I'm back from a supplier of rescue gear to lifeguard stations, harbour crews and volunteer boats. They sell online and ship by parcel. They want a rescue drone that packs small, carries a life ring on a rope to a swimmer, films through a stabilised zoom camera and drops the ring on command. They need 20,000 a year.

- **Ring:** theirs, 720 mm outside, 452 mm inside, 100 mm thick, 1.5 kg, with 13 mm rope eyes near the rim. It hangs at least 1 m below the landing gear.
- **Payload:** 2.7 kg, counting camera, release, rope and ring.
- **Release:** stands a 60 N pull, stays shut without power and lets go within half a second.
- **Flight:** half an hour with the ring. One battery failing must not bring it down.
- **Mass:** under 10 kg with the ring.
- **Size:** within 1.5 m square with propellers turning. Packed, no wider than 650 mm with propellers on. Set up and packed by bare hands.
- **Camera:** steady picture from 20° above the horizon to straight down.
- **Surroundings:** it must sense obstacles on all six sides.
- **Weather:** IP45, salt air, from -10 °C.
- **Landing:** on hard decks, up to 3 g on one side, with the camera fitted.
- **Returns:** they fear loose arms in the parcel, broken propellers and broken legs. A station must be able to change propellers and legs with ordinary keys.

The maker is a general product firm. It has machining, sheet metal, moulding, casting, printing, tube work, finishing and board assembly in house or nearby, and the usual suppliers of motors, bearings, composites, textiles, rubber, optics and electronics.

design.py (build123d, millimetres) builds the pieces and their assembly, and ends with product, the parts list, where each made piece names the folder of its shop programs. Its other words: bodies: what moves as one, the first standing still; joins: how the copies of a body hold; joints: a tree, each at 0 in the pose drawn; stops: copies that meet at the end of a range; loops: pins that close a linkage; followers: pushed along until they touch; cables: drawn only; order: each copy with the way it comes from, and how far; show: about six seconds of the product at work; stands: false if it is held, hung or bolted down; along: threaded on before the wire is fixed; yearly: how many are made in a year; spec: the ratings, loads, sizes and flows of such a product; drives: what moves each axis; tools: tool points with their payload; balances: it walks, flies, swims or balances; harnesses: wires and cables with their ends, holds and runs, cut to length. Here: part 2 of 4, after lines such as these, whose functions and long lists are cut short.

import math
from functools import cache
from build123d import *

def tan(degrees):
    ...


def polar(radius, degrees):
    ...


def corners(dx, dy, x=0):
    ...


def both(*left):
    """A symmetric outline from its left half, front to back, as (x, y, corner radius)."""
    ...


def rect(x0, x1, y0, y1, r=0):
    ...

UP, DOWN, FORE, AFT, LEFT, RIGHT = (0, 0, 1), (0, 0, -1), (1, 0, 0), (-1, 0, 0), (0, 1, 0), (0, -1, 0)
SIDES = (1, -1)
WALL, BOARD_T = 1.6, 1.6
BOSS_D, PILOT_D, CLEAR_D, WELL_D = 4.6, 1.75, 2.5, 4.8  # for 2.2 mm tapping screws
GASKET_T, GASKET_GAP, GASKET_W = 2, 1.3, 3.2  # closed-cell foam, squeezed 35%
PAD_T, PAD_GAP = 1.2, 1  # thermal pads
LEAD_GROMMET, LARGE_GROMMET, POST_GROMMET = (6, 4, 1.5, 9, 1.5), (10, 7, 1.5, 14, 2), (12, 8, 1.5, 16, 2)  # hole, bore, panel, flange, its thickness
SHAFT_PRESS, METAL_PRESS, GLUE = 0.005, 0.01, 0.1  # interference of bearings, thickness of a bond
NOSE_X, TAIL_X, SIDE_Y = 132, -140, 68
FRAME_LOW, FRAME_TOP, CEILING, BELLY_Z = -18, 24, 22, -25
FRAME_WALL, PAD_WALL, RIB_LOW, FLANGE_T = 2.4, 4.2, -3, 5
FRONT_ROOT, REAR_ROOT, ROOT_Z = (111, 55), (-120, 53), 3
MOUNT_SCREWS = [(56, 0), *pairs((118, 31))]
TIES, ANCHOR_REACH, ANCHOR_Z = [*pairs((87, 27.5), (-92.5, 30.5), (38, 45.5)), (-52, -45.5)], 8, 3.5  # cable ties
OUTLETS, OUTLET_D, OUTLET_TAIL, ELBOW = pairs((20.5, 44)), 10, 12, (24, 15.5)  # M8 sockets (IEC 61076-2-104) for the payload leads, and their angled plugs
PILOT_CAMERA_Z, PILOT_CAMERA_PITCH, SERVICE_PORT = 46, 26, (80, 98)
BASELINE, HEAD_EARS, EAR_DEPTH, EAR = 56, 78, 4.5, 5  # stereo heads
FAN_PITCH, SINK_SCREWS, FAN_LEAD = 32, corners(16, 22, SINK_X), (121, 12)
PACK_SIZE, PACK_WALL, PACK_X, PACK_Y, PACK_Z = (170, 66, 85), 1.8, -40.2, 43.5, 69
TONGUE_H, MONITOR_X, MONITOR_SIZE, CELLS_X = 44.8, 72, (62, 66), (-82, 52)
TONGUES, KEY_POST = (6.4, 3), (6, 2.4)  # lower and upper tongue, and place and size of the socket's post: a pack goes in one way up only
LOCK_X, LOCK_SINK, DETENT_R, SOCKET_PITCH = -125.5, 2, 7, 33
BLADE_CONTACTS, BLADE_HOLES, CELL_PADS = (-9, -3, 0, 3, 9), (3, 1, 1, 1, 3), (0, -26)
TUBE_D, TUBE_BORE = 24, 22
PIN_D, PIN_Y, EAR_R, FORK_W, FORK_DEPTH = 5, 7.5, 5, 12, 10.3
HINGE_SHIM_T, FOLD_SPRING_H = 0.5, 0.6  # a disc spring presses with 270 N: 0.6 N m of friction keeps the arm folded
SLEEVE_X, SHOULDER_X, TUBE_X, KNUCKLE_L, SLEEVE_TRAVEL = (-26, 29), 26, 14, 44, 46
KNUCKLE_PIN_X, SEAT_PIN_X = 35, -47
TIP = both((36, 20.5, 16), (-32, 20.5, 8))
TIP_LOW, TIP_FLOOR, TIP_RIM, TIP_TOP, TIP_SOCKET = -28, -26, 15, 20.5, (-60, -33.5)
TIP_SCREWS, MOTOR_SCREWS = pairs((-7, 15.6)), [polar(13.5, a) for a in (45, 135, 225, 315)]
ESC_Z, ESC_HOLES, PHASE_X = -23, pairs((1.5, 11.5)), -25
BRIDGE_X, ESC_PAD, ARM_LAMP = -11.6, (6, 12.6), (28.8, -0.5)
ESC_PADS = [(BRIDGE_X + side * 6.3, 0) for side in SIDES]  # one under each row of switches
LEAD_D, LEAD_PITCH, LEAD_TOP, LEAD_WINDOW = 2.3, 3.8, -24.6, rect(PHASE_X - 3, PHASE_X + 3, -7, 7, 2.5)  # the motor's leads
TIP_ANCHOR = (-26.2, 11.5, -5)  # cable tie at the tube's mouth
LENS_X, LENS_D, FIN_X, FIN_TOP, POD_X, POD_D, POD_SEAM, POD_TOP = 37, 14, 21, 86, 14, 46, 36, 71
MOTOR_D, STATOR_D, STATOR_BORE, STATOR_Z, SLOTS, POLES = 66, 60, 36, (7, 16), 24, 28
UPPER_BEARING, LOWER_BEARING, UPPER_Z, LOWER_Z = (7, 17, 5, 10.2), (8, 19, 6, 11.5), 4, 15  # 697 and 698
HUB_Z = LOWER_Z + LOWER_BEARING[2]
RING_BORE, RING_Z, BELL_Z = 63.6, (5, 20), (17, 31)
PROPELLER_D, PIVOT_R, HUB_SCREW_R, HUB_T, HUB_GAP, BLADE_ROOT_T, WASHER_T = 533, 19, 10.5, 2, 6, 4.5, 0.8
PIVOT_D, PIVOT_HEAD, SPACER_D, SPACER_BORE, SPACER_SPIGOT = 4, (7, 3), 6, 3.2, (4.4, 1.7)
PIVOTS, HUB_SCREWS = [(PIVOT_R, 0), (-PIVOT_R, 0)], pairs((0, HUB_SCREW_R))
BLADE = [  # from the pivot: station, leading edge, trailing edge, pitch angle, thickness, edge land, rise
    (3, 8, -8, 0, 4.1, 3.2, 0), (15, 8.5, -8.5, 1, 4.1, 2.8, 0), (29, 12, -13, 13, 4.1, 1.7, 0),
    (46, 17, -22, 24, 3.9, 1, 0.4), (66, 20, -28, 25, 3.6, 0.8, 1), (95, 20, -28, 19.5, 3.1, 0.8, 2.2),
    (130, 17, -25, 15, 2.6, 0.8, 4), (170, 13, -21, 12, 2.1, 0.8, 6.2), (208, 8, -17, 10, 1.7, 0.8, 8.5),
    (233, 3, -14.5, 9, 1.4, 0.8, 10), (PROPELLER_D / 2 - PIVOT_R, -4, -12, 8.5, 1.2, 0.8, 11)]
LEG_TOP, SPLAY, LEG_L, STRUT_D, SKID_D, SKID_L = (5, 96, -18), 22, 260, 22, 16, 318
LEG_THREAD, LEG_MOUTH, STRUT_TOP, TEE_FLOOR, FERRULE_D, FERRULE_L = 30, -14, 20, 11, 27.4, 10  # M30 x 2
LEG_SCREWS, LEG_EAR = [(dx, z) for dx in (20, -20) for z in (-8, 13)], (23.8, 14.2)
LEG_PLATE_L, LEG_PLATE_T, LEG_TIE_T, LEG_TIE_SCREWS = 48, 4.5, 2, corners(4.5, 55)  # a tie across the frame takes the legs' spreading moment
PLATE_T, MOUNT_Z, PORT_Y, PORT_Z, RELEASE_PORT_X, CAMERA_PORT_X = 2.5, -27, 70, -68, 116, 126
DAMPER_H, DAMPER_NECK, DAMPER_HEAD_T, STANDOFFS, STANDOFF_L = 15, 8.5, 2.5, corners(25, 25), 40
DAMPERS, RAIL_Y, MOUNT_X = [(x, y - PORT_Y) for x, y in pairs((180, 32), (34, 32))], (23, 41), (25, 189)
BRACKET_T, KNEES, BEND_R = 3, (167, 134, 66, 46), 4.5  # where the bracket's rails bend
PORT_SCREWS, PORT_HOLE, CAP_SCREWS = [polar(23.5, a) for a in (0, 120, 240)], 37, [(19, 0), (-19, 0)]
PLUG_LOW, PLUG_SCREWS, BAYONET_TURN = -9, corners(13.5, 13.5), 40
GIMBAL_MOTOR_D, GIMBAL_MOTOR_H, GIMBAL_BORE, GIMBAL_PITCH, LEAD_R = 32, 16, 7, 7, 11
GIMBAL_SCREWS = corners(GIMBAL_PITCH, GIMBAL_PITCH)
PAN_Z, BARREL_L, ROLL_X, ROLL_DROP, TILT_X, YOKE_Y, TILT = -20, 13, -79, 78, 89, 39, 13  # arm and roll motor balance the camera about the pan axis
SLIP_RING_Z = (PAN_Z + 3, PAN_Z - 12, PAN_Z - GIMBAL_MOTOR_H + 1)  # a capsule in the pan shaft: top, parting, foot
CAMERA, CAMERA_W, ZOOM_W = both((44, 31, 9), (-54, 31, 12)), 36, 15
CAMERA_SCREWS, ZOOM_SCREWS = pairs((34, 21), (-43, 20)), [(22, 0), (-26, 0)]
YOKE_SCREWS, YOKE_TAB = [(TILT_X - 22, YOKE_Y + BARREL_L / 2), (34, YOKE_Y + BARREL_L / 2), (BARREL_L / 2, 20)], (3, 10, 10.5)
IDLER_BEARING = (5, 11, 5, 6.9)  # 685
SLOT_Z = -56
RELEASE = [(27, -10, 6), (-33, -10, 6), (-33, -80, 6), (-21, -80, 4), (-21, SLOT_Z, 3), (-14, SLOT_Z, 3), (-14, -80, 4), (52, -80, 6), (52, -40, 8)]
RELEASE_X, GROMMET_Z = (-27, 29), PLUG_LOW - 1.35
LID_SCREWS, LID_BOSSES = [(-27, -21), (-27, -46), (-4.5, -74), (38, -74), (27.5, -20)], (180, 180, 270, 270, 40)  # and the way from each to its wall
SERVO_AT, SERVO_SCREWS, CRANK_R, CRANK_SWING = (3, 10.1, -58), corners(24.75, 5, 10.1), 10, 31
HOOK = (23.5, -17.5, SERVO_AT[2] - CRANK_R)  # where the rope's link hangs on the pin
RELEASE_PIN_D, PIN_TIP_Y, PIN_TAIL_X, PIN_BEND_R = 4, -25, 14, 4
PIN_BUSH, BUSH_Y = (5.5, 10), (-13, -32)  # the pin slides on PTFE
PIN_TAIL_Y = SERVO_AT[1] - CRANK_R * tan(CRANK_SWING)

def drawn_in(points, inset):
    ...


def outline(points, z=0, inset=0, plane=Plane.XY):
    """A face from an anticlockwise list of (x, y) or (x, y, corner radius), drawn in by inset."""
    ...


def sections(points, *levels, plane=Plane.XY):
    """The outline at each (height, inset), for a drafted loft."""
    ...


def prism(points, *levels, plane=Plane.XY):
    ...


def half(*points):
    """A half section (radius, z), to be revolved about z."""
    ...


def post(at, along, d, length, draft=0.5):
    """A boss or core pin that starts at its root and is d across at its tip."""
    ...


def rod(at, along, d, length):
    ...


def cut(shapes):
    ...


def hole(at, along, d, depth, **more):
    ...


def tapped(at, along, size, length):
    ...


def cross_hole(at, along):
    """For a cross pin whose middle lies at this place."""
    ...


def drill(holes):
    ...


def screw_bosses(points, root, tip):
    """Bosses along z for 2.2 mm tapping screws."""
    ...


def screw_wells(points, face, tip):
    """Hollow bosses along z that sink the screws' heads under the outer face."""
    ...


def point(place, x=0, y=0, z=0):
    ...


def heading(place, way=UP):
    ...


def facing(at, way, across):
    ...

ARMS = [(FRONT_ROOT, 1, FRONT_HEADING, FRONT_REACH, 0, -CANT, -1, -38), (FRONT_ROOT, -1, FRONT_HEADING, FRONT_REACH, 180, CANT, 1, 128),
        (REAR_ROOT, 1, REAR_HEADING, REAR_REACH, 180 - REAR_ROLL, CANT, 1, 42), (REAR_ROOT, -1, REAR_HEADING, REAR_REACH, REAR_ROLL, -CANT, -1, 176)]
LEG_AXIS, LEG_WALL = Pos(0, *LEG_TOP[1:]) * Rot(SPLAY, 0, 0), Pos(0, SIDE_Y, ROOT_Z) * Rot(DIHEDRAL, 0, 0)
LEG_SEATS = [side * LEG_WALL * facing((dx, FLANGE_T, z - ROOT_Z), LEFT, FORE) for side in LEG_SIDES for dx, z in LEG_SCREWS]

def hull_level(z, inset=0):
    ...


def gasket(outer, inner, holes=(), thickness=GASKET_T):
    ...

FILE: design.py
def seat_cores():
    return {AFT: [post((TIP_SOCKET[0] - 10, 0, 0), FORE, TUBE_BORE, TIP_SOCKET[1] - TIP_SOCKET[0] + 15, 1.2)], FORE: [post((LENS_X + 10, 0, 0), AFT, LENS_D - 0.2, 17, 2)]}


@cache
def seat_casting():
    with BuildPart() as seat:
        loft(sections(TIP, (TIP_LOW, 0.5), (0, 0), (TIP_RIM, 0.3)), ruled=True)
        add([post((TIP_SOCKET[1] + 4, 0, 0), AFT, TUBE_D + 3.4, TIP_SOCKET[1] - TIP_SOCKET[0] + 4), post((LENS_X - 7, 0, 0), FORE, LENS_D + 4, 7, 3)])
        loft(sections(TIP, (TIP_FLOOR, 2.2), (TIP_RIM, 1.5)), ruled=True, mode=Mode.SUBTRACT)
        for x, y in TIP_SCREWS:
            add(prism(rect(x - 3.2, x + 3.2, *sorted((y * 0.8, y * 1.5)), 2), (TIP_FLOOR, 0), (TIP_RIM, 0.75)) & prism(TIP, (TIP_LOW, 1), (TIP_RIM, 1)))
        x, y, z = TIP_ANCHOR
        add(prism(rect(x - 8, x + 3.4, y - 3.4, y + 12, 2), (TIP_FLOOR, 0), (z, 0.6)) & prism(TIP, (TIP_LOW, 1), (TIP_RIM, 1)))
        for x, _ in ESC_PADS:  # they take the bridge's heat
            loft(sections(rect(x - ESC_PAD[0] / 2, x + ESC_PAD[0] / 2, -ESC_PAD[1] / 2, ESC_PAD[1] / 2, 1), (TIP_FLOOR, -0.2), (ESC_Z - PAD_GAP, 0)), ruled=True)
        add([post((x, y, TIP_FLOOR), UP, 5, ESC_Z - TIP_FLOOR, 4) for x, y in ESC_HOLES])
        loft(sections(LEAD_WINDOW, (TIP_LOW, 0.1), (TIP_FLOOR, 0)), ruled=True, mode=Mode.SUBTRACT)
        for cores in seat_cores().values():
            cut(cores)
    return seat.part


def seat_holes():
    holes = [hole((TIP_SOCKET[0], 0, 0), FORE, TUBE_D + 2 * GLUE, TIP_SOCKET[1] - TIP_SOCKET[0]), cross_hole((SEAT_PIN_X, 0, 0), DOWN)]
    holes += [hole((x, y, TIP_LOW), UP, 3.4, 3) for x, y in MOTOR_SCREWS] + [tapped(TIP_ANCHOR, DOWN, 2, 4.5)]
    return holes + [tapped((x, y, TIP_RIM), DOWN, 2.5, 6) for x, y in TIP_SCREWS] + [tapped((x, y, TIP_LOW), UP, 2.5, 6.5) for x, y in ESC_HOLES]


def make_motor_seat():
    with BuildPart() as seat:
        add(seat_casting())
        drill(seat_holes())
    return seat.part


LEADS = [(PHASE_X, k * LEAD_PITCH) for k in (-1, 0, 1)]


def make_lead_seal():
    with BuildPart() as seal:  # squeezed 16% between the window and the motor's leads
        loft(sections(LEAD_WINDOW, (TIP_LOW, -0.1), (TIP_FLOOR, -0.2)), ruled=True)
        loft(sections(LEAD_WINDOW, (TIP_FLOOR, -0.9), (TIP_FLOOR + 1.2, -0.85)), ruled=True)
        cut([rod((x, y, TIP_LOW), UP, LEAD_D - 0.3, 4) for x, y in LEADS])
    return seal.part


TIP_GASKET = (drawn_in(TIP, 0.3), drawn_in(TIP, 0.3 + GASKET_W))


def make_tip_gasket():
    return gasket(*TIP_GASKET)


def tip_cap(wall=0):
    return prism(TIP, (TIP_RIM + GASKET_GAP, 0.3 + wall), (TIP_TOP - 1.2 - 0.6 * wall, 0.4 + wall), (TIP_TOP - wall, 1.6 + 0.6 * wall))


def fin_body(wall=0):
    foot, top = rect(FIN_X - 13, FIN_X + 11, -12, 12, 10), rect(FIN_X - 7, FIN_X + 7, -9.5, 9.5, 6.5)
    faces = [outline(foot, TIP_TOP - 2, wall), outline(top, FIN_TOP - 2 - wall / 2, wall), outline(top, FIN_TOP - wall, 1.6 + wall / 2)]
    return Solid.make_loft([face.outer_wire() for face in faces], ruled=True)


def tip_cover_bosses():
    """Screw bosses that land on the seat inside the gasket, and two ribs that keep the lid flat."""
    add([prism(rect(-26, 27, y - 0.7, y + 0.7, 0.5), (TIP_TOP - 1.4, 0), (8, 0.12)) for y in (11.3, -11.3)])
    add([prism(rect(x - 2.4, x + 2.4, *sorted((0.74 * y, 1.04 * y))), (TIP_TOP - 1.4, -0.05), (TIP_RIM, 0)) for x, y in TIP_SCREWS])
    add([post((x, y, TIP_TOP - 1.4), DOWN, 6.6, TIP_TOP - 1.4 - TIP_RIM - GASKET_GAP, 2) for x, y in TIP_SCREWS])
    cut([post((x, y, TIP_RIM), UP, 2.8, 6) for x, y in TIP_SCREWS])


def make_front_tip_cover():
    with BuildPart() as cover:
        add([tip_cap(), fin_body()])
        cut([tip_cap(WALL), fin_body(WALL)])
        add(post((FIN_X, 0, FIN_TOP - 1), DOWN, 7.2, 7))  # socket for the antenna
        cut(post((FIN_X, 0, FIN_TOP - 8), UP, 5.15, 8 - WALL))
        tip_cover_bosses()
    return cover.part


def make_rear_tip_cover():
    with BuildPart() as cover:
        add([tip_cap(), post((POD_X, 0, TIP_TOP), UP, 28.6, 3)])
        cut([tip_cap(WALL), post((POD_X, 0, TIP_RIM), UP, 20, 9, 1), post((POD_X, 0, TIP_TOP + 3), DOWN, 25.6, 3, 1)])
        tip_cover_bosses()
    return cover.part


def make_pod_base():
    r = POD_D / 2
    with BuildPart() as base:
        revolve(half((14.45, TIP_TOP), (16, TIP_TOP), (16.15, 27), (r - 0.1, 33), (r, POD_SEAM), (r - 1.7, POD_SEAM), (r - 1.78, POD_SEAM + 3), (r - 2.9, POD_SEAM + 3),
                     (r - 2.97, 34), (18, 34), (17.9, 30.8), (14.35, 27.7)), Axis.Z)
    return base.part


def make_pod_cap():
    r = POD_D / 2
    with BuildPart() as cap:
        revolve(half((r - WALL, POD_SEAM), (r, POD_SEAM), (r - 0.9, POD_TOP, 5), (0, POD_TOP), (0, POD_TOP - WALL), (r - WALL - 0.9, POD_TOP - WALL, 3.4)), Axis.Z)
    return cap.part


def make_arm_lens():
    r = LENS_D / 2
    with BuildPart() as lens:
        revolve(half((0, 1.2), (r - 1.8, 0.6), (r - 1.6, -2.5), (r - 0.05, -2.5), (r + 0.05, 0), (r + 1.8, 0), (r + 1.7, 1), (4, 2.8, 12), (0, 2.8)), Axis.Z)
    return lens.part


# ---------------------------------------------------------------- rotor drives

def motor_windows(inner, outer, z0, z1, first):
    """Six cooling windows between spokes."""
    window = [(outer, 0.36 * outer, 2), (inner, 0.3 * inner, 2), (inner, -0.3 * inner, 2), (outer, -0.36 * outer, 2)]
    return [prism(window, (z0, 0), (z1, 0.2), plane=Plane(Rot(0, 0, angle))) for angle in range(first, 360, 60)]


UPPER_SEAT, LOWER_SEAT = ((size[1] - METAL_PRESS) / 2 for size in (UPPER_BEARING, LOWER_BEARING))
LAND_R, LAND_Z = 7.5, UPPER_Z + UPPER_BEARING[2]  # thrust presses the lower bearing on this land, and the rotor's weight the upper one
UPPER_BORE = [(UPPER_SEAT + 0.2, 0), (UPPER_SEAT + 0.2, UPPER_Z - 0.6), (UPPER_SEAT, UPPER_Z), (UPPER_SEAT, LAND_Z), (LAND_R, LAND_Z), (LAND_R, LOWER_Z - 0.5)]
LOWER_BORE = [(LOWER_SEAT + 0.3, HUB_Z), (LOWER_SEAT, HUB_Z - 0.3), (LOWER_SEAT, LOWER_Z), (8.4, LOWER_Z), (8.4, LOWER_Z - 0.5)]
BASE_SEAT = [(STATOR_BORE / 2 - 0.53, BELL_Z[0]), (STATOR_BORE / 2 - 0.03, BELL_Z[0] - 0.5), (STATOR_BORE / 2 - 0.03, STATOR_Z[0]), (20, STATOR_Z[0])]


@cache
def base_casting():
    end, r = HUB_Z + 0.5, MOTOR_D / 2
    with BuildPart() as base:
        revolve(half((8.25, -0.5), (r - 0.2, -0.5), (r, 4.3), (r - 1.6, 4.3), (r - 1.8, 1.8), (19.1, 1.8), (18.4, BELL_Z[0]), (16.5, BELL_Z[0]), (15.9, 1.8), (11.8, 1.8), (11.2, end),
                     (9.15, end), (8.9, LOWER_Z + 0.5), (7.25, LOWER_Z + 0.5), (7, LAND_Z - 0.5), (7.9, LAND_Z - 0.5)), Axis.Z)
        for angle in (45, 135, 225, 315):  # webs that take the mounting screws
            loft(sections(rect(10, 17, -2.9, 2.9), (1, 0), (6.5, 0.3), plane=Plane(Rot(0, 0, angle))), ruled=True)
        cut(motor_windows(20.8, 28.5, 1.8, -0.5, 0))
    return base.part


def base_holes():
    return [tapped((x, y, 0), UP, 3, 7.5) for x, y in MOTOR_SCREWS]


def make_motor_base():
    with BuildPart() as base:
        add(base_casting())
        revolve(half(*LOWER_BORE, *UPPER_BORE[::-1], (40, 0), (40, STATOR_Z[0]), *BASE_SEAT[-2::-1], (BASE_SEAT[0][0], HUB_Z)), Axis.Z, mode=Mode.INTERSECT)
        drill(base_holes())
    return base.part


BELL_SPIGOT = [(RING_BORE / 2 - 0.33, BELL_Z[0]), (RING_BORE / 2 - 0.03, BELL_Z[0] + 0.3), (RING_BORE / 2 - 0.03, RING_Z[1]), (MOTOR_D / 2 + 1, RING_Z[1])]
BELL_BORE = LOWER_BEARING[0] - 0.035  # pressed on the shaft, up to its head


@cache
def bell_casting():
    low, high, r = BELL_Z[0] - 0.5, BELL_Z[1] + 0.5, MOTOR_D / 2
    with BuildPart() as bell:
        revolve(half((3.6, HUB_Z - 0.5), (5.5, HUB_Z - 0.5), (6, 23), (r - 2.8, 23), (r - 2.5, low), (r - 0.2, low), (r, 23), (r - 1.8, 24.8), (7.8, 24.8), (7.5, high), (3.1, high)), Axis.Z)
        cut(motor_windows(15.5, 27.5, 24.8, 23, 30))
        add([post((x, y, 24), UP, 6.4, high - 24, 2) for x, y in HUB_SCREWS])
        add([post((x, y, 23), UP, PIVOT_HEAD[0] + 3, high - 23, 2) for x, y in PIVOTS])
        for dx, dy in ((PIVOT_R, 1.1), (1.1, HUB_SCREW_R)):
            loft(sections(rect(-dx, dx, -dy, dy), (24, 0), (29.5, 0.2)), ruled=True)
        cut([post((x, y, high), DOWN, PIVOT_HEAD[0] + 0.05, high - 24.8, 2) for x, y in PIVOTS])  # cups that locate and drive the propeller by its pivots' heads
        cut(Solid.make_cone(3.6, 3.1, high - HUB_Z + 0.5, Plane.XY.offset(HUB_Z - 0.5)))
    return bell.part


def bell_holes():
    return [tapped((x, y, BELL_Z[1]), DOWN, 3, 9.5) for x, y in HUB_SCREWS]


def make_motor_bell():
    with BuildPart() as bell:
        add(bell_casting())
        revolve(half((BELL_BORE / 2, HUB_Z), (12, HUB_Z), (12, BELL_Z[0]), *BELL_SPIGOT, (MOTOR_D / 2 + 1, BELL_Z[1]), (BELL_BORE / 2, BELL_Z[1])), Axis.Z, mode=Mode.INTERSECT)
        drill(bell_holes())
    return bell.part


PRELOAD_GAP, SHAFT_WASHER_T, SHAFT_HEAD_D = 0.6, 0.8, 10
SHAFT_Z = (UPPER_Z - PRELOAD_GAP, LAND_Z + 0.6, BELL_Z[1] + HUB_T - 0.2)  # end, step, end
JOURNALS = (UPPER_BEARING[0] - 0.012, LOWER_BEARING[0] + SHAFT_PRESS)  # the upper ring slides under its preload spring
SHAFT_HOLE = tapped((0, 0, SHAFT_Z[0]), UP, 3, 7)


def make_motor_shaft():
    (start, step, end), small, large = SHAFT_Z, JOURNALS[0] / 2, JOURNALS[1] / 2
    with BuildPart() as shaft:
        revolve(half((0, start), (small - 0.3, start), (small, start + 0.3), (small, step), (large, step + 0.5), (large, BELL_Z[1]),
                     (SHAFT_HEAD_D / 2, BELL_Z[1]), (SHAFT_HEAD_D / 2, end), (0, end)), Axis.Z)
        drill([SHAFT_HOLE])
    return shaft.part


HUB = both((PIVOT_R + 7, 6, 5), (0, HUB_SCREW_R + 6, 10), (-PIVOT_R - 7, 6, 5))
HUB_HOLES = [(0, 0, SHAFT_HEAD_D + 0.2), *((x, y, SPACER_SPIGOT[0] + 0.1) for x, y in HUB_SCREWS)]
PIVOT_HOLES = [hole((x, y, HUB_T), DOWN, 3.8, HUB_T + 2, ream=PIVOT_D + 0.02) for x, y in PIVOTS]  # the shoulder bears in both plates


def flat_plate(points, holes, thickness):
    with BuildPart() as plate:
        extrude(outline(points), amount=thickness)
        cut([rod((x, y, 0), UP, d, thickness) for x, y, d in holes])
    return plate.part


def make_hub_plate():
    with BuildPart() as plate:
        add(flat_plate(HUB, HUB_HOLES, HUB_T))
        drill(PIVOT_HOLES)
    return plate.part


def make_hub_spacer():
    """Its spigots stand in both plates, so that it stays in a propeller that is taken off."""
    r, length = SPACER_SPIGOT[0] / 2, SPACER_SPIGOT[1]
    with BuildPart() as spacer:
        revolve(half((0, -length), (r, -length), (r, 0), (SPACER_D / 2, 0), (SPACER_D / 2, HUB_GAP), (r, HUB_GAP), (r, HUB_GAP + length), (0, HUB_GAP + length)), Axis.Z)
        Hole(SPACER_BORE / 2)
    return spacer.part


def blade_chord(station, hand):
    """Leading and trailing edge of a station."""
    x, lead, trail, angle, _, _, rise = station
    return [Vector(x, hand * y, rise + y * tan(angle)) for y in (lead, trail)]


def aerofoil(station, hand):
    (lead, trail), thickness, land = blade_chord(station, hand), station[4], station[5]
    shape = ((0, 0), (0.1, 0.62), (0.33, 1), (0.66, 0.7), (1, 0))  # share of the chord, share of the thickness
    camber = min(station[0] / 120, 0.4)
    upper, lower = ([lead + (trail - lead) * s + Vector(0, 0, side * land / 2 + (camber + side / 2) * t * (thickness - land)) for s, t in shape] for side in SIDES)
    steps = [s for s, _ in shape]
    return Face(Wire([Edge.make_spline(upper, parameters=steps), Edge.make_line(upper[-1], lower[-1]), Edge.make_spline(lower, parameters=steps), Edge.make_line(lower[0], upper[0])]))


def blade(hand):
    with BuildPart() as part:
        loft([aerofoil(station, hand) for station in BLADE])
        revolve(half((0, -BLADE_ROOT_T / 2), (9.9, -BLADE_ROOT_T / 2), (10, 0.3), (9.9, BLADE_ROOT_T / 2), (0, BLADE_ROOT_T / 2)), Axis.Z)
        Hole(2.1)
    return part.part


def make_blade_ccw():
    return blade(1)


def make_blade_cw():
    return blade(-1)


# ---------------------------------------------------------------- legs

LEG_PAD = LEG_AXIS.inverse() * LEG_WALL
LEG_TURNED = [(FERRULE_D / 2 - 0.4, LEG_MOUTH), (FERRULE_D / 2, LEG_MOUTH + 0.4), (FERRULE_D / 2, -11.3), (LEG_THREAD / 2, -10), (LEG_THREAD / 2, 0), (13.4, 3.5), (13.4, 7), (16.5, 10)]
LEG_BORE = [(STRUT_D / 2 + 0.55, LEG_MOUTH), (STRUT_D / 2 + 0.05, LEG_MOUTH + 0.8), (STRUT_D / 2 + 0.05, STRUT_TOP + 1)]
LEG_HEAD_Z, LEG_FLANGE = (11, 46), [(LEG_EAR[0] + 0.7, -26), (*LEG_EAR, 4), (-LEG_EAR[0], LEG_EAR[1], 4), (-LEG_EAR[0] - 0.7, -26)]


def leg_pocket():
    """The hollow behind the flange."""
    return prism(rect(-12.4, 12.4, 13, 33.6, 1), (7.5, 0.3), (34, -0.5), plane=Plane.XZ) - rod((0, 0, 0), UP, STRUT_D + 4.4, LEG_HEAD_Z[1])


def under_flange(width):
    """The room between the leaning flange and the head's foot, so wide each way."""
    _, y, z = point(LEG_PAD, 0, FLANGE_T, LEG_EAR[1])
    return Solid.make_loft([outline(rect(-width, width, -40, y + 0.4), LEG_HEAD_Z[0]).wire(), outline(rect(-width - 0.4, width + 0.4, -40, y - 0.1), z).wire()], ruled=True)


@cache
def leg_casting():
    with BuildPart() as socket:
        loft(sections([(15, 15, 14.5), (-15, 15, 14.5), (-15, -28, 2), (15, -28, 2)], (LEG_HEAD_Z[0], -1), (LEG_HEAD_Z[1] - 7, 1), (LEG_HEAD_Z[1], 6)), ruled=True)
        add([under_flange(16.1), LEG_PAD * prism(LEG_FLANGE, (1, 0), (-FLANGE_T, 0), plane=Plane.XZ)])
        split(bisect_by=Plane(point(LEG_PAD), z_dir=heading(LEG_PAD, LEFT)))
        split(bisect_by=Plane.XY.offset(LEG_HEAD_Z[0]))
        add(post((0, 0, LEG_HEAD_Z[0]), DOWN, LEG_THREAD + 0.5, LEG_HEAD_Z[0] - LEG_MOUTH, 1))
        revolve(half((0, LEG_MOUTH - 1), (10.8, LEG_MOUTH - 1), (9.6, LEG_HEAD_Z[1] - 4, 4), (0, LEG_HEAD_Z[1] - 4)), Axis.Z, mode=Mode.SUBTRACT)
        cut(leg_pocket())
        loft(sections(rect(-18, 18, -2.6, 2.6), (LEG_MOUTH - 1, -0.2), (LEG_MOUTH + 3, 0.2)), ruled=True, mode=Mode.SUBTRACT)  # keyways for the ferrule
    return socket.part


def leg_holes():
    return [hole(point(LEG_PAD, dx, -0.2, z - ROOT_Z), heading(LEG_PAD, LEFT), 3.4, FLANGE_T + 1) for dx, z in LEG_SCREWS]


def make_leg_socket():
    with BuildPart() as socket:
        add(leg_casting())
        revolve(half((0, LEG_MOUTH - 1), (20, LEG_MOUTH - 1), (20, LEG_TURNED[-1][1]), *LEG_TURNED[::-1], *LEG_BORE, (0, LEG_BORE[-1][1])), Axis.Z, mode=Mode.SUBTRACT)
        drill(leg_holes())
    return socket.part


def leg_plate_section():
    """An extruded angle in y and z, whose back leans with the frame's wall."""
    def back(z, depth=0):
        return SIDE_Y - PAD_WALL - depth - hull_level(z)[1], z

    foot = FRAME_LOW + 5
    return [back(FRAME_LOW), back(17), back(17, LEG_PLATE_T), back(foot + 1.5, LEG_PLATE_T), back(foot, LEG_PLATE_T + 1.5), (51.5, foot), (51.5, FRAME_LOW)]


def leg_plate_holes():
    holes = [tapped(point(seat, z=-FLANGE_T - PAD_WALL), heading(seat, DOWN), 3, LEG_PLATE_T + 1.5) for seat in LEG_SEATS[:4]]
    return holes + [tapped((LEG_TOP[0] + x, y, FRAME_LOW), UP, 3, 6.5) for x, y in LEG_TIE_SCREWS if y > 0]


def make_leg_plate():
    with BuildPart() as plate:
        extrude(outline(leg_plate_section(), LEG_TOP[0], plane=Plane.YZ), amount=LEG_PLATE_L / 2, both=True)
        drill(leg_plate_holes())
    return plate.part


LEG_TIE, LEG_TIE_HOLES = rect(-9.5, 9.5, -61, 61, 3), [(x, y, 3.4) for x, y in LEG_TIE_SCREWS]


def make_leg_tie():
    return flat_plate(LEG_TIE, LEG_TIE_HOLES, LEG_TIE_T)


FERRULE_HOLE = cross_hole((0, 0, -FERRULE_L / 2), LEFT)


@cache
def ferrule_moulding():
    with BuildPart() as ferrule:
        loft(sections(rect(-13.3, 13.3, -2.5, 2.5), (0, 0), (2.6, 0.26)), ruled=True)  # keys
        add(post((0, 0, 0), DOWN, FERRULE_D - 0.3, FERRULE_L, 0.8))
        cut(post((0, 0, -FERRULE_L), UP, STRUT_D + 0.15, FERRULE_L + 2.6, 0.8))
    return ferrule.part


def make_ferrule():
    with BuildPart() as ferrule:
        add(ferrule_moulding())
        drill([FERRULE_HOLE])
    return ferrule.part


TEE_L, TEE_H, TEE_PIN_Z = 26, 42, 28
TEE_HOLES = [cross_hole((0, 0, z), LEFT) for z in (0, TEE_PIN_Z)]


def tee_cores():
    return {FORE: [post((TEE_L + 10, 0, 0), AFT, SKID_D + 0.15, TEE_L + 10)], AFT: [post((-TEE_L - 10, 0, 0), FORE, SKID_D + 0.15, TEE_L + 10)],
            UP: [post((0, 0, TEE_H + 10), DOWN, STRUT_D + 0.15, TEE_H + 10 - TEE_FLOOR)]}


@cache
def tee_moulding():
    with BuildPart() as tee:
        revolve(outline([(-TEE_L, 0), (TEE_L, 0), (TEE_L, 9.4), (TEE_L - 2, 10.3), (2 - TEE_L, 10.3), (-TEE_L, 9.4)]), Axis.X)
        revolve(half((0, 0), (7.5, 0), (8.4, 6.8), (13.3, TEE_FLOOR), (13.3, TEE_H - 2), (12.4, TEE_H), (0, TEE_H)), Axis.Z)
        loft(sections([(TEE_L - 3, 9), (12, 32), (-12, 32), (3 - TEE_L, 9)], (-1.3, 0.1), (0, 0), (1.3, 0.1), plane=Plane.XZ), ruled=True)  # gussets
        for cores in tee_cores().values():
            cut(cores)
    return tee.part


def make_skid_tee():
    with BuildPart() as tee:
        add(tee_moulding())
        drill(TEE_HOLES)
    return tee.part


def make_skid_foot():
    with BuildPart() as foot:  # stretched over the skid's end
        revolve(half((0, 0), (SKID_D / 2 - 0.12, 0), (SKID_D / 2 - 0.02, -22), (9.5, -22), (11, -18, 4), (10.8, 3.5, 3), (0, 3.5)), Axis.Z)
    return foot.part


# ---------------------------------------------------------------- payload mount, gimbal and release

RAIL_Z = PORT_Z + DAMPER_H + BRACKET_T / 2
BRACKET_LINE = [(MOUNT_X[1], RAIL_Z), (KNEES[0], RAIL_Z), (KNEES[1], MOUNT_Z - BRACKET_T / 2), (KNEES[2], MOUNT_Z - BRACKET_T / 2), (KNEES[3], RAIL_Z), (MOUNT_X[0], RAIL_Z)]
BRACKET_HOLES = [*((x, y, 4.5) for x, y in MOUNT_SCREWS), *((RELEASE_PORT_X + x, PORT_Y + y, 3.4) for x, y in STANDOFFS)]
BRACKET_WINDOWS = [(98, -3, 28), (RELEASE_PORT_X - 7, PORT_Y, 32)]  # the second is for the release's lead


def bracket_plan(back=MOUNT_X[0], front=MOUNT_X[1]):
    """A flat land on three screws, with a lobe over the release and two rails over the camera."""
    a, b, c, d = (y - PORT_Y for y in (RAIL_Y[1], RAIL_Y[0], -RAIL_Y[0], -RAIL_Y[1]))
    (left, right), (near, far) = ((middle - 33, middle + 33) for middle in (RELEASE_PORT_X, PORT_Y))
    return [(front, a, 8), (126, a, 3), (126, 4, 10), (right, near, 10), (right, far, 8), (left, far, 8), (left - 6, near, 12), (48, 6, 7), (48, -6, 7), (74, -19, 3), (74, a, 3),
            (back, a, 8), (back, b, 8), (74, b, 4), (74, c, 4), (back, c, 8), (back, d, 8), (front, d, 8), (front, c, 8), (96, c, 8), (96, b, 8), (front, b, 8)]


def make_mount_bracket():
    with BuildPart() as bracket:
        with BuildSketch(Plane.XZ.offset(PORT_Y)):
            with BuildLine():
                FilletPolyline(*BRACKET_LINE, radius=BEND_R + BRACKET_T / 2)
            trace(line_width=BRACKET_T)
        extrude(amount=RAIL_Y[1], both=True)
        extrude(outline(rect(*MOUNT_X, RAIL_Y[1] - PORT_Y, 2 * PORT_Y), MOUNT_Z), amount=-BRACKET_T)
        extrude(outline(bracket_plan()), amount=PORT_Z, mode=Mode.INTERSECT)
        cut([rod((x, y, 0), DOWN, d, -PORT_Z) for x, y, d in BRACKET_HOLES + BRACKET_WINDOWS + [(x, y, DAMPER_NECK) for x, y in DAMPERS]])
    return bracket.part


PORT_HOLES = [*((x, y, 2.8) for x, y in PORT_SCREWS), (0, 0, PORT_HOLE)]
RAIL_ENDS = [x - CAMERA_PORT_X for x in MOUNT_X]
CAMERA_PLATE = both((30, RAIL_Y[0], 8), (RAIL_ENDS[1], RAIL_Y[0], 8), (RAIL_ENDS[1], RAIL_Y[1], 8), (RAIL_ENDS[0], RAIL_Y[1], 8), (RAIL_ENDS[0], RAIL_Y[0], 8), (-30, RAIL_Y[0], 8))
CAMERA_PLATE_HOLES = [(x - CAMERA_PORT_X, y + PORT_Y, DAMPER_NECK) for x, y in DAMPERS] + PORT_HOLES
RELEASE_PLATE, RELEASE_PLATE_HOLES = rect(-32, 32, -32, 32, 7), [(x, y, 3.4) for x, y in STANDOFFS] + PORT_HOLES


def make_camera_plate():
    return flat_plate(CAMERA_PLATE, CAMERA_PLATE_HOLES, PLATE_T)


def make_release_plate():
    return flat_plate(RELEASE_PLATE, RELEASE_PLATE_HOLES, PLATE_T)


CAP_H, PORT_H = 25, 13


def cap_section(wall=0):
    return half((0, 0.3), (29.2 - wall, 0.3), (28.8 - wall, 18 - 0.4 * wall, 3), (24.5 - 0.4 * wall, CAP_H - wall, 3), (0, CAP_H - wall))


def make_port_cap():
    with BuildPart() as cap:
        revolve(cap_section(), Axis.Z)
        revolve(cap_section(WALL), Axis.Z, mode=Mode.SUBTRACT)
        screw_wells(CAP_SCREWS, CAP_H, PORT_H)
        cut(rod((0, 0, CAP_H), DOWN, LEAD_GROMMET[0], WALL))
    return cap.part


@cache
def pan_casting():
    floor, low = PAN_Z + 2, PAN_Z - GIMBAL_MOTOR_H + 1
    with BuildPart() as housing:
        revolve(half((GIMBAL_BORE / 2, PAN_Z), (16.5, PAN_Z), (17, low), (18.4, low), (18.8, PAN_Z - 1), (22.8, floor + 1), (23, PLUG_LOW), (21.5, PLUG_LOW), (21.2, floor + 1.7),
                     (19.5, floor), (GIMBAL_BORE / 2 + 0.2, floor)), Axis.Z)
        add([post((x, y, floor), UP, 5, PLUG_LOW - floor, 1.2) for x, y in PLUG_SCREWS])
        cut(post((LEAD_R, 0, floor), DOWN, 6, 2, 4))
    return housing.part


def pan_holes():
    return [tapped((x, y, PLUG_LOW), DOWN, 2.5, 5.8) for x, y in PLUG_SCREWS] + [hole((x, y, PAN_Z + 2), DOWN, 2.2, 3) for x, y in GIMBAL_SCREWS]


def make_pan_housing():
    with BuildPart() as housing:
        add(pan_casting())
        drill(pan_holes())
    return housing.part


def barrel(face, way, d, wall):
    """The half above z = 0 of a motor barrel that runs from its seat toward way; its ends are drafted."""
    plane, r = Plane((*face, 0), x_dir=way), d / 2 - wall
    round_body = Solid.revolve(outline([(wall - 1, 0), (BARREL_L - wall + 1, 0), (BARREL_L - wall + 1, r - 2.2), (BARREL_L - wall - 1.2, r), (wall + 1.2, r), (wall - 1, r - 2.2)]), 180, Axis.X)
    return plane * (round_body & prism(rect(wall, BARREL_L - wall, -d, d), (0, 0), (d, d * tan(0.55))))


def arm_body(points, width, barrels, wall=0):
    with BuildPart() as body:
        loft(sections(points, (0, wall), (width - wall, wall + 0.2)), ruled=True)
        fillet(body.edges().group_by(Axis.Z)[-1], 3 - wall)
        add([barrel(*seat, wall) for seat in barrels])
    return body.part


def barrel_screws(face, way):
    """Places of the two screws that one half sends into a motor."""
    plane = Plane((*face, 0), x_dir=way)
    return [plane.location * facing((BARREL_L - 0.04, side * GIMBAL_PITCH, GIMBAL_PITCH), FORE, LEFT) for side in SIDES]


def barrel_cores(face, way):
    return [post(point(seat, z=10), heading(seat, DOWN), 2.15, BARREL_L + 11) for seat in barrel_screws(face, way)]


def arm_half(points, width, barrels, driven):
    """A hollow half of a gimbal arm; it is screwed to the motors of the driven barrels."""
    with BuildPart() as room:
        add(arm_body(points, width, barrels, WALL))
        for face, way, d in driven:
            for y in (GIMBAL_PITCH, -GIMBAL_PITCH):
                loft(sections(rect(0, BARREL_L, y - 2.2, y + 2.2), (4.4, 0), (d / 2, -0.2), plane=Plane((*face, 0), x_dir=way)), ruled=True, mode=Mode.SUBTRACT)
    with BuildPart() as shell:
        add(arm_body(points, width, barrels))
        cut(room.part)
        for face, way, d in driven:
            cut([*barrel_cores(face, way), cable_notch(face, way)])
    return shell.part


def cable_notch(face, way, d=GIMBAL_BORE):
    return rod(Vector(*face) - Vector(way), way, d, WALL + 2)

PAN_ARM = ([(4, -0.7, 3.5), (-36, -0.7, 20), (ROLL_X - 12.3, -27, 18), (ROLL_X - 12.3, -ROLL_DROP - 4, 3.5), (ROLL_X - 0.7, -ROLL_DROP - 4, 3.5), (ROLL_X - 0.7, -36, 9), (-30, -12.3, 10), (4, -12.3, 3.5)],
           11, [((0, 0), RIGHT, 38), ((ROLL_X, -ROLL_DROP), AFT, 34)])
YOKE = (both((12.3, 23, 10), (29, YOKE_Y + 0.7, 10), (TILT_X + 4, YOKE_Y + 0.7, 3.5), (TILT_X + 4, YOKE_Y + 12.3, 3.5), (24.2, YOKE_Y + 12.3, 18), (0.7, 27.8, 18)),
        10, [((0, 0), FORE, 34), ((TILT_X, -YOKE_Y), RIGHT, 34), ((TILT_X, YOKE_Y), LEFT, 34)])
ROLL_LEADS = ((ROLL_X, LEAD_R - ROLL_DROP), AFT, 6)
IDLER_NOTCH = ((TILT_X, YOKE_Y), LEFT, IDLER_BEARING[0] + GLUE)


@cache
def make_pan_arm_right():
    with BuildPart() as arm:
        add(arm_half(*PAN_ARM, PAN_ARM[2]))
        cut(cable_notch(*ROLL_LEADS))
    return arm.part


def make_pan_arm_left():
    with BuildPart() as arm:
        add(make_pan_arm_right())
        mirror(about=Plane.XY, mode=Mode.REPLACE)
    return arm.part


def yoke_half(driven):
    with BuildPart() as yoke:
        add(arm_half(*YOKE, driven))
        loft(sections(rect(TILT_X - 5, TILT_X + 5, YOKE_Y + 7, YOKE_Y + 8.6), (0, 0), (15.6, -0.15)), ruled=True)  # second seat for the idler pin
        cut(rod((TILT_X, YOKE_Y - 1, 0), LEFT, IDLER_NOTCH[2], 11))
    return yoke.part


def tab_window():
    t, w, h = YOKE_TAB
    return prism(rect(-1, t + 0.2, -w - 0.2, w + 0.2), (0, 0), (h + 0.15, 0.11))


def tab_cores():
    return [post((-10, y, z), FORE, d, 10.5 + YOKE_TAB[0]) for y, z, d in ((0, 0, GIMBAL_BORE), *((side * GIMBAL_PITCH, -GIMBAL_PITCH, 2.2) for side in SIDES))]


def make_yoke_upper():
    with BuildPart() as yoke:
        add(yoke_half(YOKE[2][1:2]))
        cut(tab_window())
        screw_bosses(YOKE_SCREWS, YOKE[1] - 1, 0)
    return yoke.part


def make_yoke_lower():
    """Its tab takes the roll motor's upper screws, so that all four are driven before the camera goes in."""
    t, w, h = YOKE_TAB
    with BuildPart() as yoke:
        add(yoke_half(YOKE[2][:2]))
        add([prism(rect(0, t, -w, w), (-h, 0.11), (0, 0)), prism(rect(1, t, -w, w), (0, 0), (12.8, 0.13)), prism(rect(1, t - 0.2, -5, 5), (12, 0), (15, 0.03))])
        cut(tab_cores() + barrel_cores(*YOKE[2][0][:2]))
        add([prism(rect(x - dx, x + dx, y - dy, y + dy), (0, 0.1), (YOKE[1] - 1.2, 0)) for (x, y), (dx, dy) in zip(YOKE_SCREWS, ((3, 5), (3, 5), (5, 2)))])
        screw_wells(YOKE_SCREWS, YOKE[1], 0)
        mirror(about=Plane.XY, mode=Mode.REPLACE)
    return yoke.part


def camera_body(wall=0):
    with BuildPart() as body:
        loft(sections(CAMERA, (0, wall), (CAMERA_W - wall, wall + 0.7)), ruled=True)
        fillet(body.edges().group_by(Axis.Z)[-1], 5 - wall)
    return body.part


def lens_notch():
    return rod((CAMERA[0][0] - 4, 0, 0), FORE, 28 + 2 * GLUE, 9)


MOTOR_WELL_Z = YOKE_Y - GIMBAL_MOTOR_H


@cache
def camera_half():
    front = CAMERA[0][0]
    with BuildPart() as shell:
        add(camera_body())
        revolve(outline([(front - 1, 0), (front + 2.5, 0), (front + 2, 16), (front - 1, 18.5)]), Axis.X, 180)  # lens hood
        cut([camera_body(WALL), lens_notch()])
    return shell.part


def make_camera_shell_right():
    depth = CAMERA_W - MOTOR_WELL_Z
    with BuildPart() as shell:
        add([camera_half(), post((0, 0, CAMERA_W - 1), DOWN, GIMBAL_MOTOR_D + 4.2, depth + 1, 1)])
        add(prism(CAMERA, (0, 0.85), (-1, 0.9)) - prism(CAMERA, (0, WALL), (-1, WALL - 0.02)) - lens_notch())  # lip, bedded in sealant
        cut(post((0, 0, CAMERA_W), DOWN, GIMBAL_MOTOR_D + 1.2, depth, 1))
        cut([rod((x, y, MOTOR_WELL_Z), DOWN, d, 2) for x, y, d in [(0, 0, GIMBAL_BORE), (-LEAD_R, 0, 6), *((*p, 2.3) for p in GIMBAL_SCREWS)]])
        screw_bosses(CAMERA_SCREWS, CAMERA_W - 1, 0)
    return shell.part


def make_camera_shell_left():
    with BuildPart() as shell:
        add([camera_half(), post((0, 0, CAMERA_W - 1), DOWN, IDLER_BEARING[1] + 3.6, 7, 1)])
        cut([rod((0, 0, CAMERA_W), DOWN, IDLER_BEARING[1] + GLUE, IDLER_BEARING[2]), rod((0, 0, CAMERA_W), DOWN, 9, IDLER_BEARING[2] + 1.4)])
        loft(sections(CAMERA, (0, 0.7), (1.2, 0.76)), ruled=True, mode=Mode.SUBTRACT)
        screw_wells(CAMERA_SCREWS, CAMERA_W, 0)
        screw_wells(ZOOM_SCREWS, CAMERA_W, ZOOM_W)
    return shell.part


def release_levels(wall=0):
    return (RELEASE_X[0], wall), (RELEASE_X[1] - 1.2 - 0.7 * wall, wall + 0.95), (RELEASE_X[1] - wall, 2.1 + 0.7 * wall)


def grommet_seat():
    r, rim = LARGE_GROMMET[0] / 2, LARGE_GROMMET[3] / 2 + 0.6
    return Solid.revolve(half((0, GROMMET_Z - 3), (r - 0.05, GROMMET_Z - 3), (r + 0.05, GROMMET_Z), (rim, GROMMET_Z), (rim + 1, PLUG_LOW + 1), (0, PLUG_LOW + 1)), 360, Axis.Z)


@cache
def release_casting():
    floor = RELEASE_X[1] - 1

    def rib(y0, y1, z0, z1, end, r=1.5, plane=Plane.YZ):
        add(prism(rect(*sorted((y0, y1)), z0, z1, r), (end, 0), (floor, (end - floor) * tan(1)), plane=plane) & prism(RELEASE, *release_levels(0.6), plane=Plane.YZ))

    with BuildPart() as housing:
        loft(sections(RELEASE, *release_levels(), plane=Plane.YZ), ruled=True)
        add(post((0, 0, PLUG_LOW - 2.3), UP, 45.6, 2.3, 5))
        loft(sections(RELEASE, *release_levels(1.4), plane=Plane.YZ), ruled=True, mode=Mode.SUBTRACT)
        for x, y in PLUG_SCREWS[2:]:
            rib(y - 2.4, y + 2.4, PLUG_LOW - 6, PLUG_LOW, x - 3.5)
        for dy, dz in SERVO_SCREWS:
            y, z = SERVO_AT[1] + dy, SERVO_AT[2] + dz
            rib(y - 2.8, y + (10 if dy > 0 else 2.8), z - 2.8, z + 2.8, SERVO_AT[0] + 2.5)
        rib(RELEASE[1][0], HOOK[1], SLOT_Z, SLOT_Z + 1.4, RELEASE_X[0], 0)  # shuts the far cheek off from the servo's room
        rib(HOOK[1] + 4.9, -1.2, HOOK[2] - 4.4, HOOK[2] + 4.4, HOOK[0] - 4.4)  # guide and far cheek of the clevis
        rib(RELEASE[1][0], HOOK[1] - 4.9, HOOK[2] - 4.4, HOOK[2] + 4.4, HOOK[0] - 4.4)
        for (y, z), angle in zip(LID_SCREWS, LID_BOSSES):
            rib(-2.3, 11, -2.3, 2.3, RELEASE_X[0], plane=Plane((0, y, z), (0, *polar(1, angle)), FORE))
        cut(grommet_seat())
    return housing.part


def release_holes():
    holes = [hole((HOOK[0], -33, HOOK[2]), LEFT, 5.3, 33, ream=PIN_BUSH[0] - 0.02)]
    holes += [tapped((x, y, PLUG_LOW), DOWN, 2.5, 7.5) for x, y in PLUG_SCREWS] + [tapped((RELEASE_X[0], y, z), FORE, 2.5, 5.5) for y, z in LID_SCREWS]
    return holes + [tapped((SERVO_AT[0] + 2.5, SERVO_AT[1] + dy, SERVO_AT[2] + dz), FORE, 3, 6.5) for dy, dz in SERVO_SCREWS]


def make_release_housing():
    with BuildPart() as housing:
        add(release_casting())
        drill(release_holes())
    return housing.part


def make_release_lid():
    with BuildPart() as lid:
        loft(sections(RELEASE, (0, 0), (-1, 0.05), (-2, 1)), ruled=True)
        add([post((y, z, 0), UP, 5, GASKET_GAP, 3) for y, z in LID_SCREWS])
        with Locations(*LID_SCREWS):
            Hole(1.4)
    return lid.part


SERVO_ROOM = [*RELEASE[:2], (RELEASE[1][0], SLOT_Z, 2), *RELEASE[5:]]
LID_GASKET = (SERVO_ROOM, drawn_in(SERVO_ROOM, GASKET_W))


def make_lid_gasket():
    return gasket(*LID_GASKET)


def make_release_pin():
    x, z = HOOK[0], HOOK[2]
    with BuildPart() as pin:
        with BuildLine():
            FilletPolyline((x, PIN_TIP_Y, z), (x, PIN_TAIL_Y, z), (PIN_TAIL_X, PIN_TAIL_Y, z), radius=PIN_BEND_R)
        with BuildSketch(Plane((x, PIN_TIP_Y, z), z_dir=LEFT)):
            Circle(RELEASE_PIN_D / 2)
        sweep()
        chamfer([face.edge() for face in pin.faces().filter_by(GeomType.PLANE)], 0.4)
    return pin.part


# ---------------------------------------------------------------- bought parts

@cache
def ring(bore, outside, length):
    with BuildPart() as part:
        revolve(half((bore / 2, 0), (outside / 2, 0), (outside / 2, length), (bore / 2, length)), Axis.Z)
    return part.part


@cache
def screw(d, length, head_d, head_h, tip=0.3):
    with BuildPart() as part:
        revolve(half((0, -length), (max(d / 2 - tip, 0.2), -length), (d / 2, tip - length), (d / 2, 0), (head_d / 2, 0), (head_d / 2, 0.3 * head_h), (0.32 * head_d, head_h), (0, head_h)), Axis.Z)
        with BuildSketch(Plane.XY.offset(head_h)):
            RegularPolygon(0.36 * d, 6)
        extrude(amount=-0.6 * head_h, mode=Mode.SUBTRACT)
    return part.part


def button_screw(d, length):
    return screw(d, length, 1.9 * d, 0.55 * d)


def cap_screw(d, length):
    with BuildPart() as part:
        revolve(half((0, -length), (d / 2 - 0.3, -length), (d / 2, 0.3 - length), (d / 2, 0), (0.75 * d + 0.5, 0), (0.75 * d + 0.5, d, 0.3), (0, d)), Axis.Z)
        with BuildSketch(Plane.XY.offset(d)):
            RegularPolygon(0.48 * d, 6)
        extrude(amount=-0.55 * d, mode=Mode.SUBTRACT)
    return part.part


def pan_screw(d, length):
    return screw(d, length, 2 * d, 0.8 * d)


def tapping_screw(d, length):
    return screw(d, length, 1.9 * d, 0.83 * d, 0.8 * d)


def shoulder_screw(d, length, thread, thread_l, head_d, head_h):
    with BuildPart() as part:
        revolve(half((0, -thread_l), (thread / 2, -thread_l), (thread / 2, 0), (d / 2, 0), (d / 2, length), (head_d / 2, length), (head_d / 2, length + head_h, 0.4), (0, length + head_h)), Axis.Z)
        with BuildSketch(Plane.XY.offset(length + head_h)):
            RegularPolygon(0.29 * d, 6)
        extrude(amount=-head_h / 2, mode=Mode.SUBTRACT)
    return part.part


def insert(d, length):
    with BuildPart() as part:
        revolve(half((d / 2, -length), (d / 2 + 0.5, -length), (d / 2 + 0.5, 0), (d / 2, 0)), Axis.Z)
    return part.part


def dowel(d, length):
    with BuildPart() as part:
        Cylinder(d / 2, length, align=(Align.CENTER, Align.CENTER, Align.MIN))
        chamfer(part.edges().filter_by(GeomType.CIRCLE), 0.1 * d)
    return part.part


def pinned_tube(d, length, *pins):
    """A tube along z with a wall of 1, cross-drilled at each (z, angle)."""
    with BuildPart() as part:
        add(ring(d - 2, d, length))
        drill([cross_hole((0, 0, z), (*polar(1, angle), 0)) for z, angle in pins])
    return part.part


def arm_tube(k):
    """The angle between its two pin holes sets the rotor's cant."""
    *_, roll, cant, _, _ = ARMS[k]
    length = TUBE_L[k // 2]
    return pinned_tube(TUBE_D, length, (KNUCKLE_PIN_X - TUBE_X, 0), (length + SEAT_PIN_X - TIP_SOCKET[1], cant - roll))


def make_fold_spring():
    with BuildPart() as spring:
        revolve(half((EAR_R, 0), (EAR_R, 0.5), (PIN_D / 2 + 0.1, FOLD_SPRING_H), (PIN_D / 2 + 0.1, FOLD_SPRING_H - 0.5)), Axis.Z)
    return spring.part


def make_standoff():
    flats, depth = 5.5, 8
    with BuildPart() as standoff:
        add(rod((0, 0, 0), UP, 1.18 * flats, STANDOFF_L))
        chamfer(standoff.edges().filter_by(GeomType.CIRCLE), 0.08 * flats)
        with BuildSketch():
            RegularPolygon(flats / 2, 6, major_radius=False, rotation=30)
        extrude(amount=STANDOFF_L, mode=Mode.INTERSECT)
        cut([rod((0, 0, 0), UP, 3, depth), rod((0, 0, STANDOFF_L), DOWN, 3, depth)])
    return standoff.part


def make_outlet():
    with BuildPart() as socket:
        revolve(half((0, -OUTLET_TAIL), (OUTLET_D / 2, -OUTLET_TAIL), (OUTLET_D / 2, 0), (6.5, 0), (6.5, 3, 0.4), (4, 3), (4, -4), (0, -4)), Axis.Z)
    return socket.part


def make_outlet_nut():
    with BuildPart() as nut:
        with BuildSketch():
            RegularPolygon(6, 6, major_radius=False)
        extrude(amount=2.5)
        Hole(OUTLET_D / 2)
    return nut.part


def make_angled_plug():
    reach, rise = ELBOW
    with BuildPart() as elbow:
        revolve(half((0, -3.5), (4, -3.5), (4, 3), (5, 3), (5, 7.5), (4.2, 7.5), (4.2, 8.5), (5, 8.5), (5, rise + 5, 3), (0, rise + 5)), Axis.Z)
        add(post((0, 0, rise), FORE, 6.5, reach, 3))
    return elbow.part


def make_slip_ring_case():
    (top, parting, _), r = SLIP_RING_Z, GIMBAL_BORE / 2 - GLUE
    with BuildPart() as case:
        revolve(half((0, top - 3), (1.55, top - 3), (1.55, parting + 0.1), (r, parting + 0.1), (r, top - 1), (4.5, top - 1), (4.5, top), (0, top)), Axis.Z)
    return case.part


def make_slip_ring_rotor():
    (top, parting, foot), r = SLIP_RING_Z, GIMBAL_BORE / 2 - GLUE
    with BuildPart() as rotor:
        revolve(half((0, foot), (r, foot), (r, parting - 0.1), (1.5, parting - 0.1), (1.5, top - 3.05), (0, top - 3.05)), Axis.Z)
    return rotor.part


def inner_ring(bore, outside, width, race):
    return ring(bore, race, width)


def outer_ring(bore, outside, width, race):
    return ring(race + 0.1, outside, width)


def pad(length, width, thickness, r=1):
    with BuildPart() as part:
        with BuildSketch():
            RectangleRounded(length, width, r)
        extrude(amount=thickness)
    return part.part


def o_ring(bore, cord):
    with BuildPart() as part:
        Torus((bore + cord) / 2, cord / 2)
    return part.part


def lock_nut(d, flats, height):
    with BuildPart() as nut:
        with BuildSketch():
            RegularPolygon(flats / 2, 6, major_radius=False)
        extrude(amount=0.8 * d)
        revolve(half((0, 0), (flats / 2 - 0.2, 0), (flats / 2 - 0.2, height, 0.5), (0, height)), Axis.Z)
        Hole(d / 2)
    return nut.part


def make_stator():
    (low, high), r = STATOR_Z, STATOR_D / 2
    tooth = ((20.2, -1.3), (r - 1.2, -1.3), (r - 1.2, -3), (r - 0.15, -3), (r - 0.15, 3), (r - 1.2, 3), (r - 1.2, 1.3), (20.2, 1.3))
    turns = [Rot(0, 0, 360 * k / SLOTS) for k in range(SLOTS)]
    with BuildPart() as stator:
        extrude(outline([point(turn, x, y)[:2] for turn in turns for x, y in tooth], low), amount=high - low)
        Hole(STATOR_BORE / 2)
        add([prism(both((r - 1.6, 3.3, 0), (20.8, 2.4, 0)), (low - 2.2, 0), (high + 2.2, 0), plane=Plane(turn)) for turn in turns])  # coils
        add([rod((x, y, low - 1), DOWN, LEAD_D, low - 1 + LEAD_TOP - TIP_LOW) for x, y in LEADS])  # its leads, as far as their seal
    return stator.part


def make_magnet_ring():
    with BuildPart() as rotor:
        with Locations((0, 0, RING_Z[0])):
            add(ring(RING_BORE, MOTOR_D, RING_Z[1] - RING_Z[0]))
        with BuildSketch(Plane.XY.offset(STATOR_Z[0] - 0.5)):
            with PolarLocations(STATOR_D / 2 + 1.2, POLES):
                Rectangle(1.6, 5.6)
        extrude(amount=STATOR_Z[1] - STATOR_Z[0] + 1)
    return rotor.part


def make_light_pipe():
    rise = -ESC_Z - BOARD_T
    with BuildPart() as pipe:  # from the controller's lamp to the arm's lens
        with BuildLine():
            FilletPolyline((0, 0, 1.6), (0, 0, rise), (4.6, 0, rise), radius=4)
        with BuildSketch(Plane.XY.offset(1.6)):
            Circle(1.5)
        sweep()
        extrude(outline([(-5.4, 0), (-2.2, 0), (-2.2, 2.4), (0, 2.4), (0, 6), (-5.4, 2.4)], plane=Plane.YZ), amount=1.2, both=True)
    return pipe.part


def make_radio_antenna():
    with BuildPart() as antenna:
        revolve(half((0, 26), (2, 26), (2.5, 30), (2.5, FIN_TOP - WALL), (0, FIN_TOP - WALL)), Axis.Z)
    return antenna.part


def make_satellite_antenna():
    with BuildPart() as antenna:
        revolve(half((0, 26), (8, 26), (8, 34), (19.8, 34), (19.8, 37), (15, 37), (15, 66, 2), (0, 66)), Axis.Z)
    return antenna.part


def make_stereo_head():
    with BuildPart() as head:
        extrude(outline(rect(-35, 35, -7, 7, 2)), amount=-10)
        with Locations((0, 0, -EAR_DEPTH)):
            Box(HEAD_EARS + 6, EAR, EAR)
        add([rod((side * BASELINE / 2, 0, 0), UP, 10, 4.4) for side in SIDES])
        extrude(outline(rect(-10, 10, -4, 4, 2)), amount=3.8)
        cut([post((side * BASELINE / 2, 0, 4.4), DOWN, 5, 1, 55) for side in SIDES])
        for way in (UP, LEFT):
            cut([rod(Vector(side * HEAD_EARS / 2, 0, -EAR_DEPTH) - Vector(way) * EAR, way, 2.4, 2 * EAR) for side in SIDES])
    return head.part


def make_pilot_camera():
    with BuildPart() as camera:
        extrude(outline(rect(-16, 16, -10, 10, 2), -WALL), amount=-14)
        revolve(half((0, -WALL), (7.2, -WALL), (7.2, 4), (6, 4), (4, 2.8), (0, 3.4)), Axis.Z)
        cut([rod((side * PILOT_CAMERA_PITCH / 2, 0, -WALL), DOWN, 2, 6) for side in SIDES])
    return camera.part


def make_service_port():
    with BuildPart() as port:
        revolve(half((0, -13), (6.5, -13), (6.5, 0), (9, 0), (9, 2, 1), (0, 2.3)), Axis.Z)
    return port.part


def make_pack_socket():
    with BuildPart() as socket:
        extrude(outline(rect(-20, 20, -7, 7, 2), -WALL), amount=-11)
        extrude(outline(rect(-13, 13, -5, 5, 1), -WALL), amount=3.2)
        extrude([outline(rect(x - 0.5, x + 0.5, -3.2, 3.2)) for x in BLADE_CONTACTS], amount=11)
        add(rod((KEY_POST[0], 0, 0), UP, KEY_POST[1], 12.5))
        cut([rod((side * SOCKET_PITCH / 2, 0, -WALL), DOWN, 2.5, 6) for side in SIDES])
    return socket.part


def make_pack_connector():
    length = PACK_SIZE[0] / 2 - MONITOR_X - BOARD_T
    with BuildPart() as connector:
        extrude(outline(rect(-13, 13, -5, 5, 1)), amount=length)
        extrude([outline(rect(x - 0.52, x + 0.52, -3.7, 3.7), length) for x in BLADE_CONTACTS], amount=-9.6, mode=Mode.SUBTRACT)
        cut(rod((KEY_POST[0], 0, length), DOWN, KEY_POST[1] + 0.6, 11))
    return connector.part


SWELLING = 0.6  # room left beside the cells


def make_cell_stack():
    w = PACK_SIZE[1] / 2 - PACK_WALL - 0.05 - SWELLING / 2
    with BuildPart() as stack:
        extrude(outline(rect(-w + 1, w - 1, -35, 35), CELLS_X[0] + 3, plane=Plane.YZ), amount=CELLS_X[1] - CELLS_X[0] - 3)
        extrude([outline(rect(-w, w, z, z + 5.7, 2), CELLS_X[0] + 4, plane=Plane.YZ) for z in (5.9 * k - 35.3 for k in range(12))], amount=CELLS_X[1] - CELLS_X[0] - 5)
        chamfer(stack.edges().filter_by(Axis.Z).group_by(Axis.X)[0], 0.5)
    return stack.part


def make_plunger_body():
    with BuildPart() as body:
        revolve(half((0, -5), (2, -5), (2, 0), (1.52, 0), (1.52, -4.4), (0, -4.4)), Axis.Z)
    return body.part


def make_plunger_ball():
    with BuildPart() as ball:
        with Locations((0, 0, -0.8)):
            Sphere(1.5)
    return ball.part


def make_fan_frame():
    with BuildPart() as frame:
        add(pad(40, 40, 10, 3.4))
        Hole(18.7)
        with Locations(*corners(FAN_PITCH / 2, FAN_PITCH / 2)):
            Hole(1.75)
        with BuildSketch():
            Circle(10.5)
            with PolarLocations(14.5, 3, -90):
                Rectangle(10, 3.8)
        extrude(amount=2)
        add(rod((0, 0, 0), UP, 6, 7))
    return frame.part


def make_fan_rotor():
    with BuildPart() as rotor:
        revolve(half((3.05, 2.4), (10.5, 2.4), (10.5, 9.5, 0.8), (0, 9.5), (0, 7.05), (3.05, 7.05)), Axis.Z)
        extrude([outline(rect(-4.4, 4.4, -0.4, 0.4), plane=Plane(Rot(0, 0, 360 * k / 7) * facing((9, 0, 6), FORE, (0, *polar(1, 40))))) for k in range(7)], amount=8.7)
    return rotor.part


def make_tie_anchor():
    with BuildPart() as anchor:
        extrude(outline(rect(-3.5, 3.5, -3, ANCHOR_REACH + 1.2, 1)), amount=1.5)
        Hole(CLEAR_D / 2)
        extrude(outline(rect(-2, 2, ANCHOR_REACH - 4.6, ANCHOR_REACH - 1.2)), amount=1.5, mode=Mode.SUBTRACT)
    return anchor.part


CLIP_RISE = 1.8


def make_wire_clip():
    with BuildPart() as clip:
        add(pad(5, 5, 0.6))
        extrude(outline([(1.9, 0), (1.9, 2 * CLIP_RISE, 1.2), (-1.9, 2 * CLIP_RISE, 1.2), (-1.9, 0)], plane=Plane.YZ), amount=1.5, both=True)
        cut(rod((-3, 0, CLIP_RISE), FORE, 2.3, 6))
        extrude(outline(rect(-2, 2, -0.85, 0.85), CLIP_RISE), amount=CLIP_RISE, mode=Mode.SUBTRACT)
    return clip.part
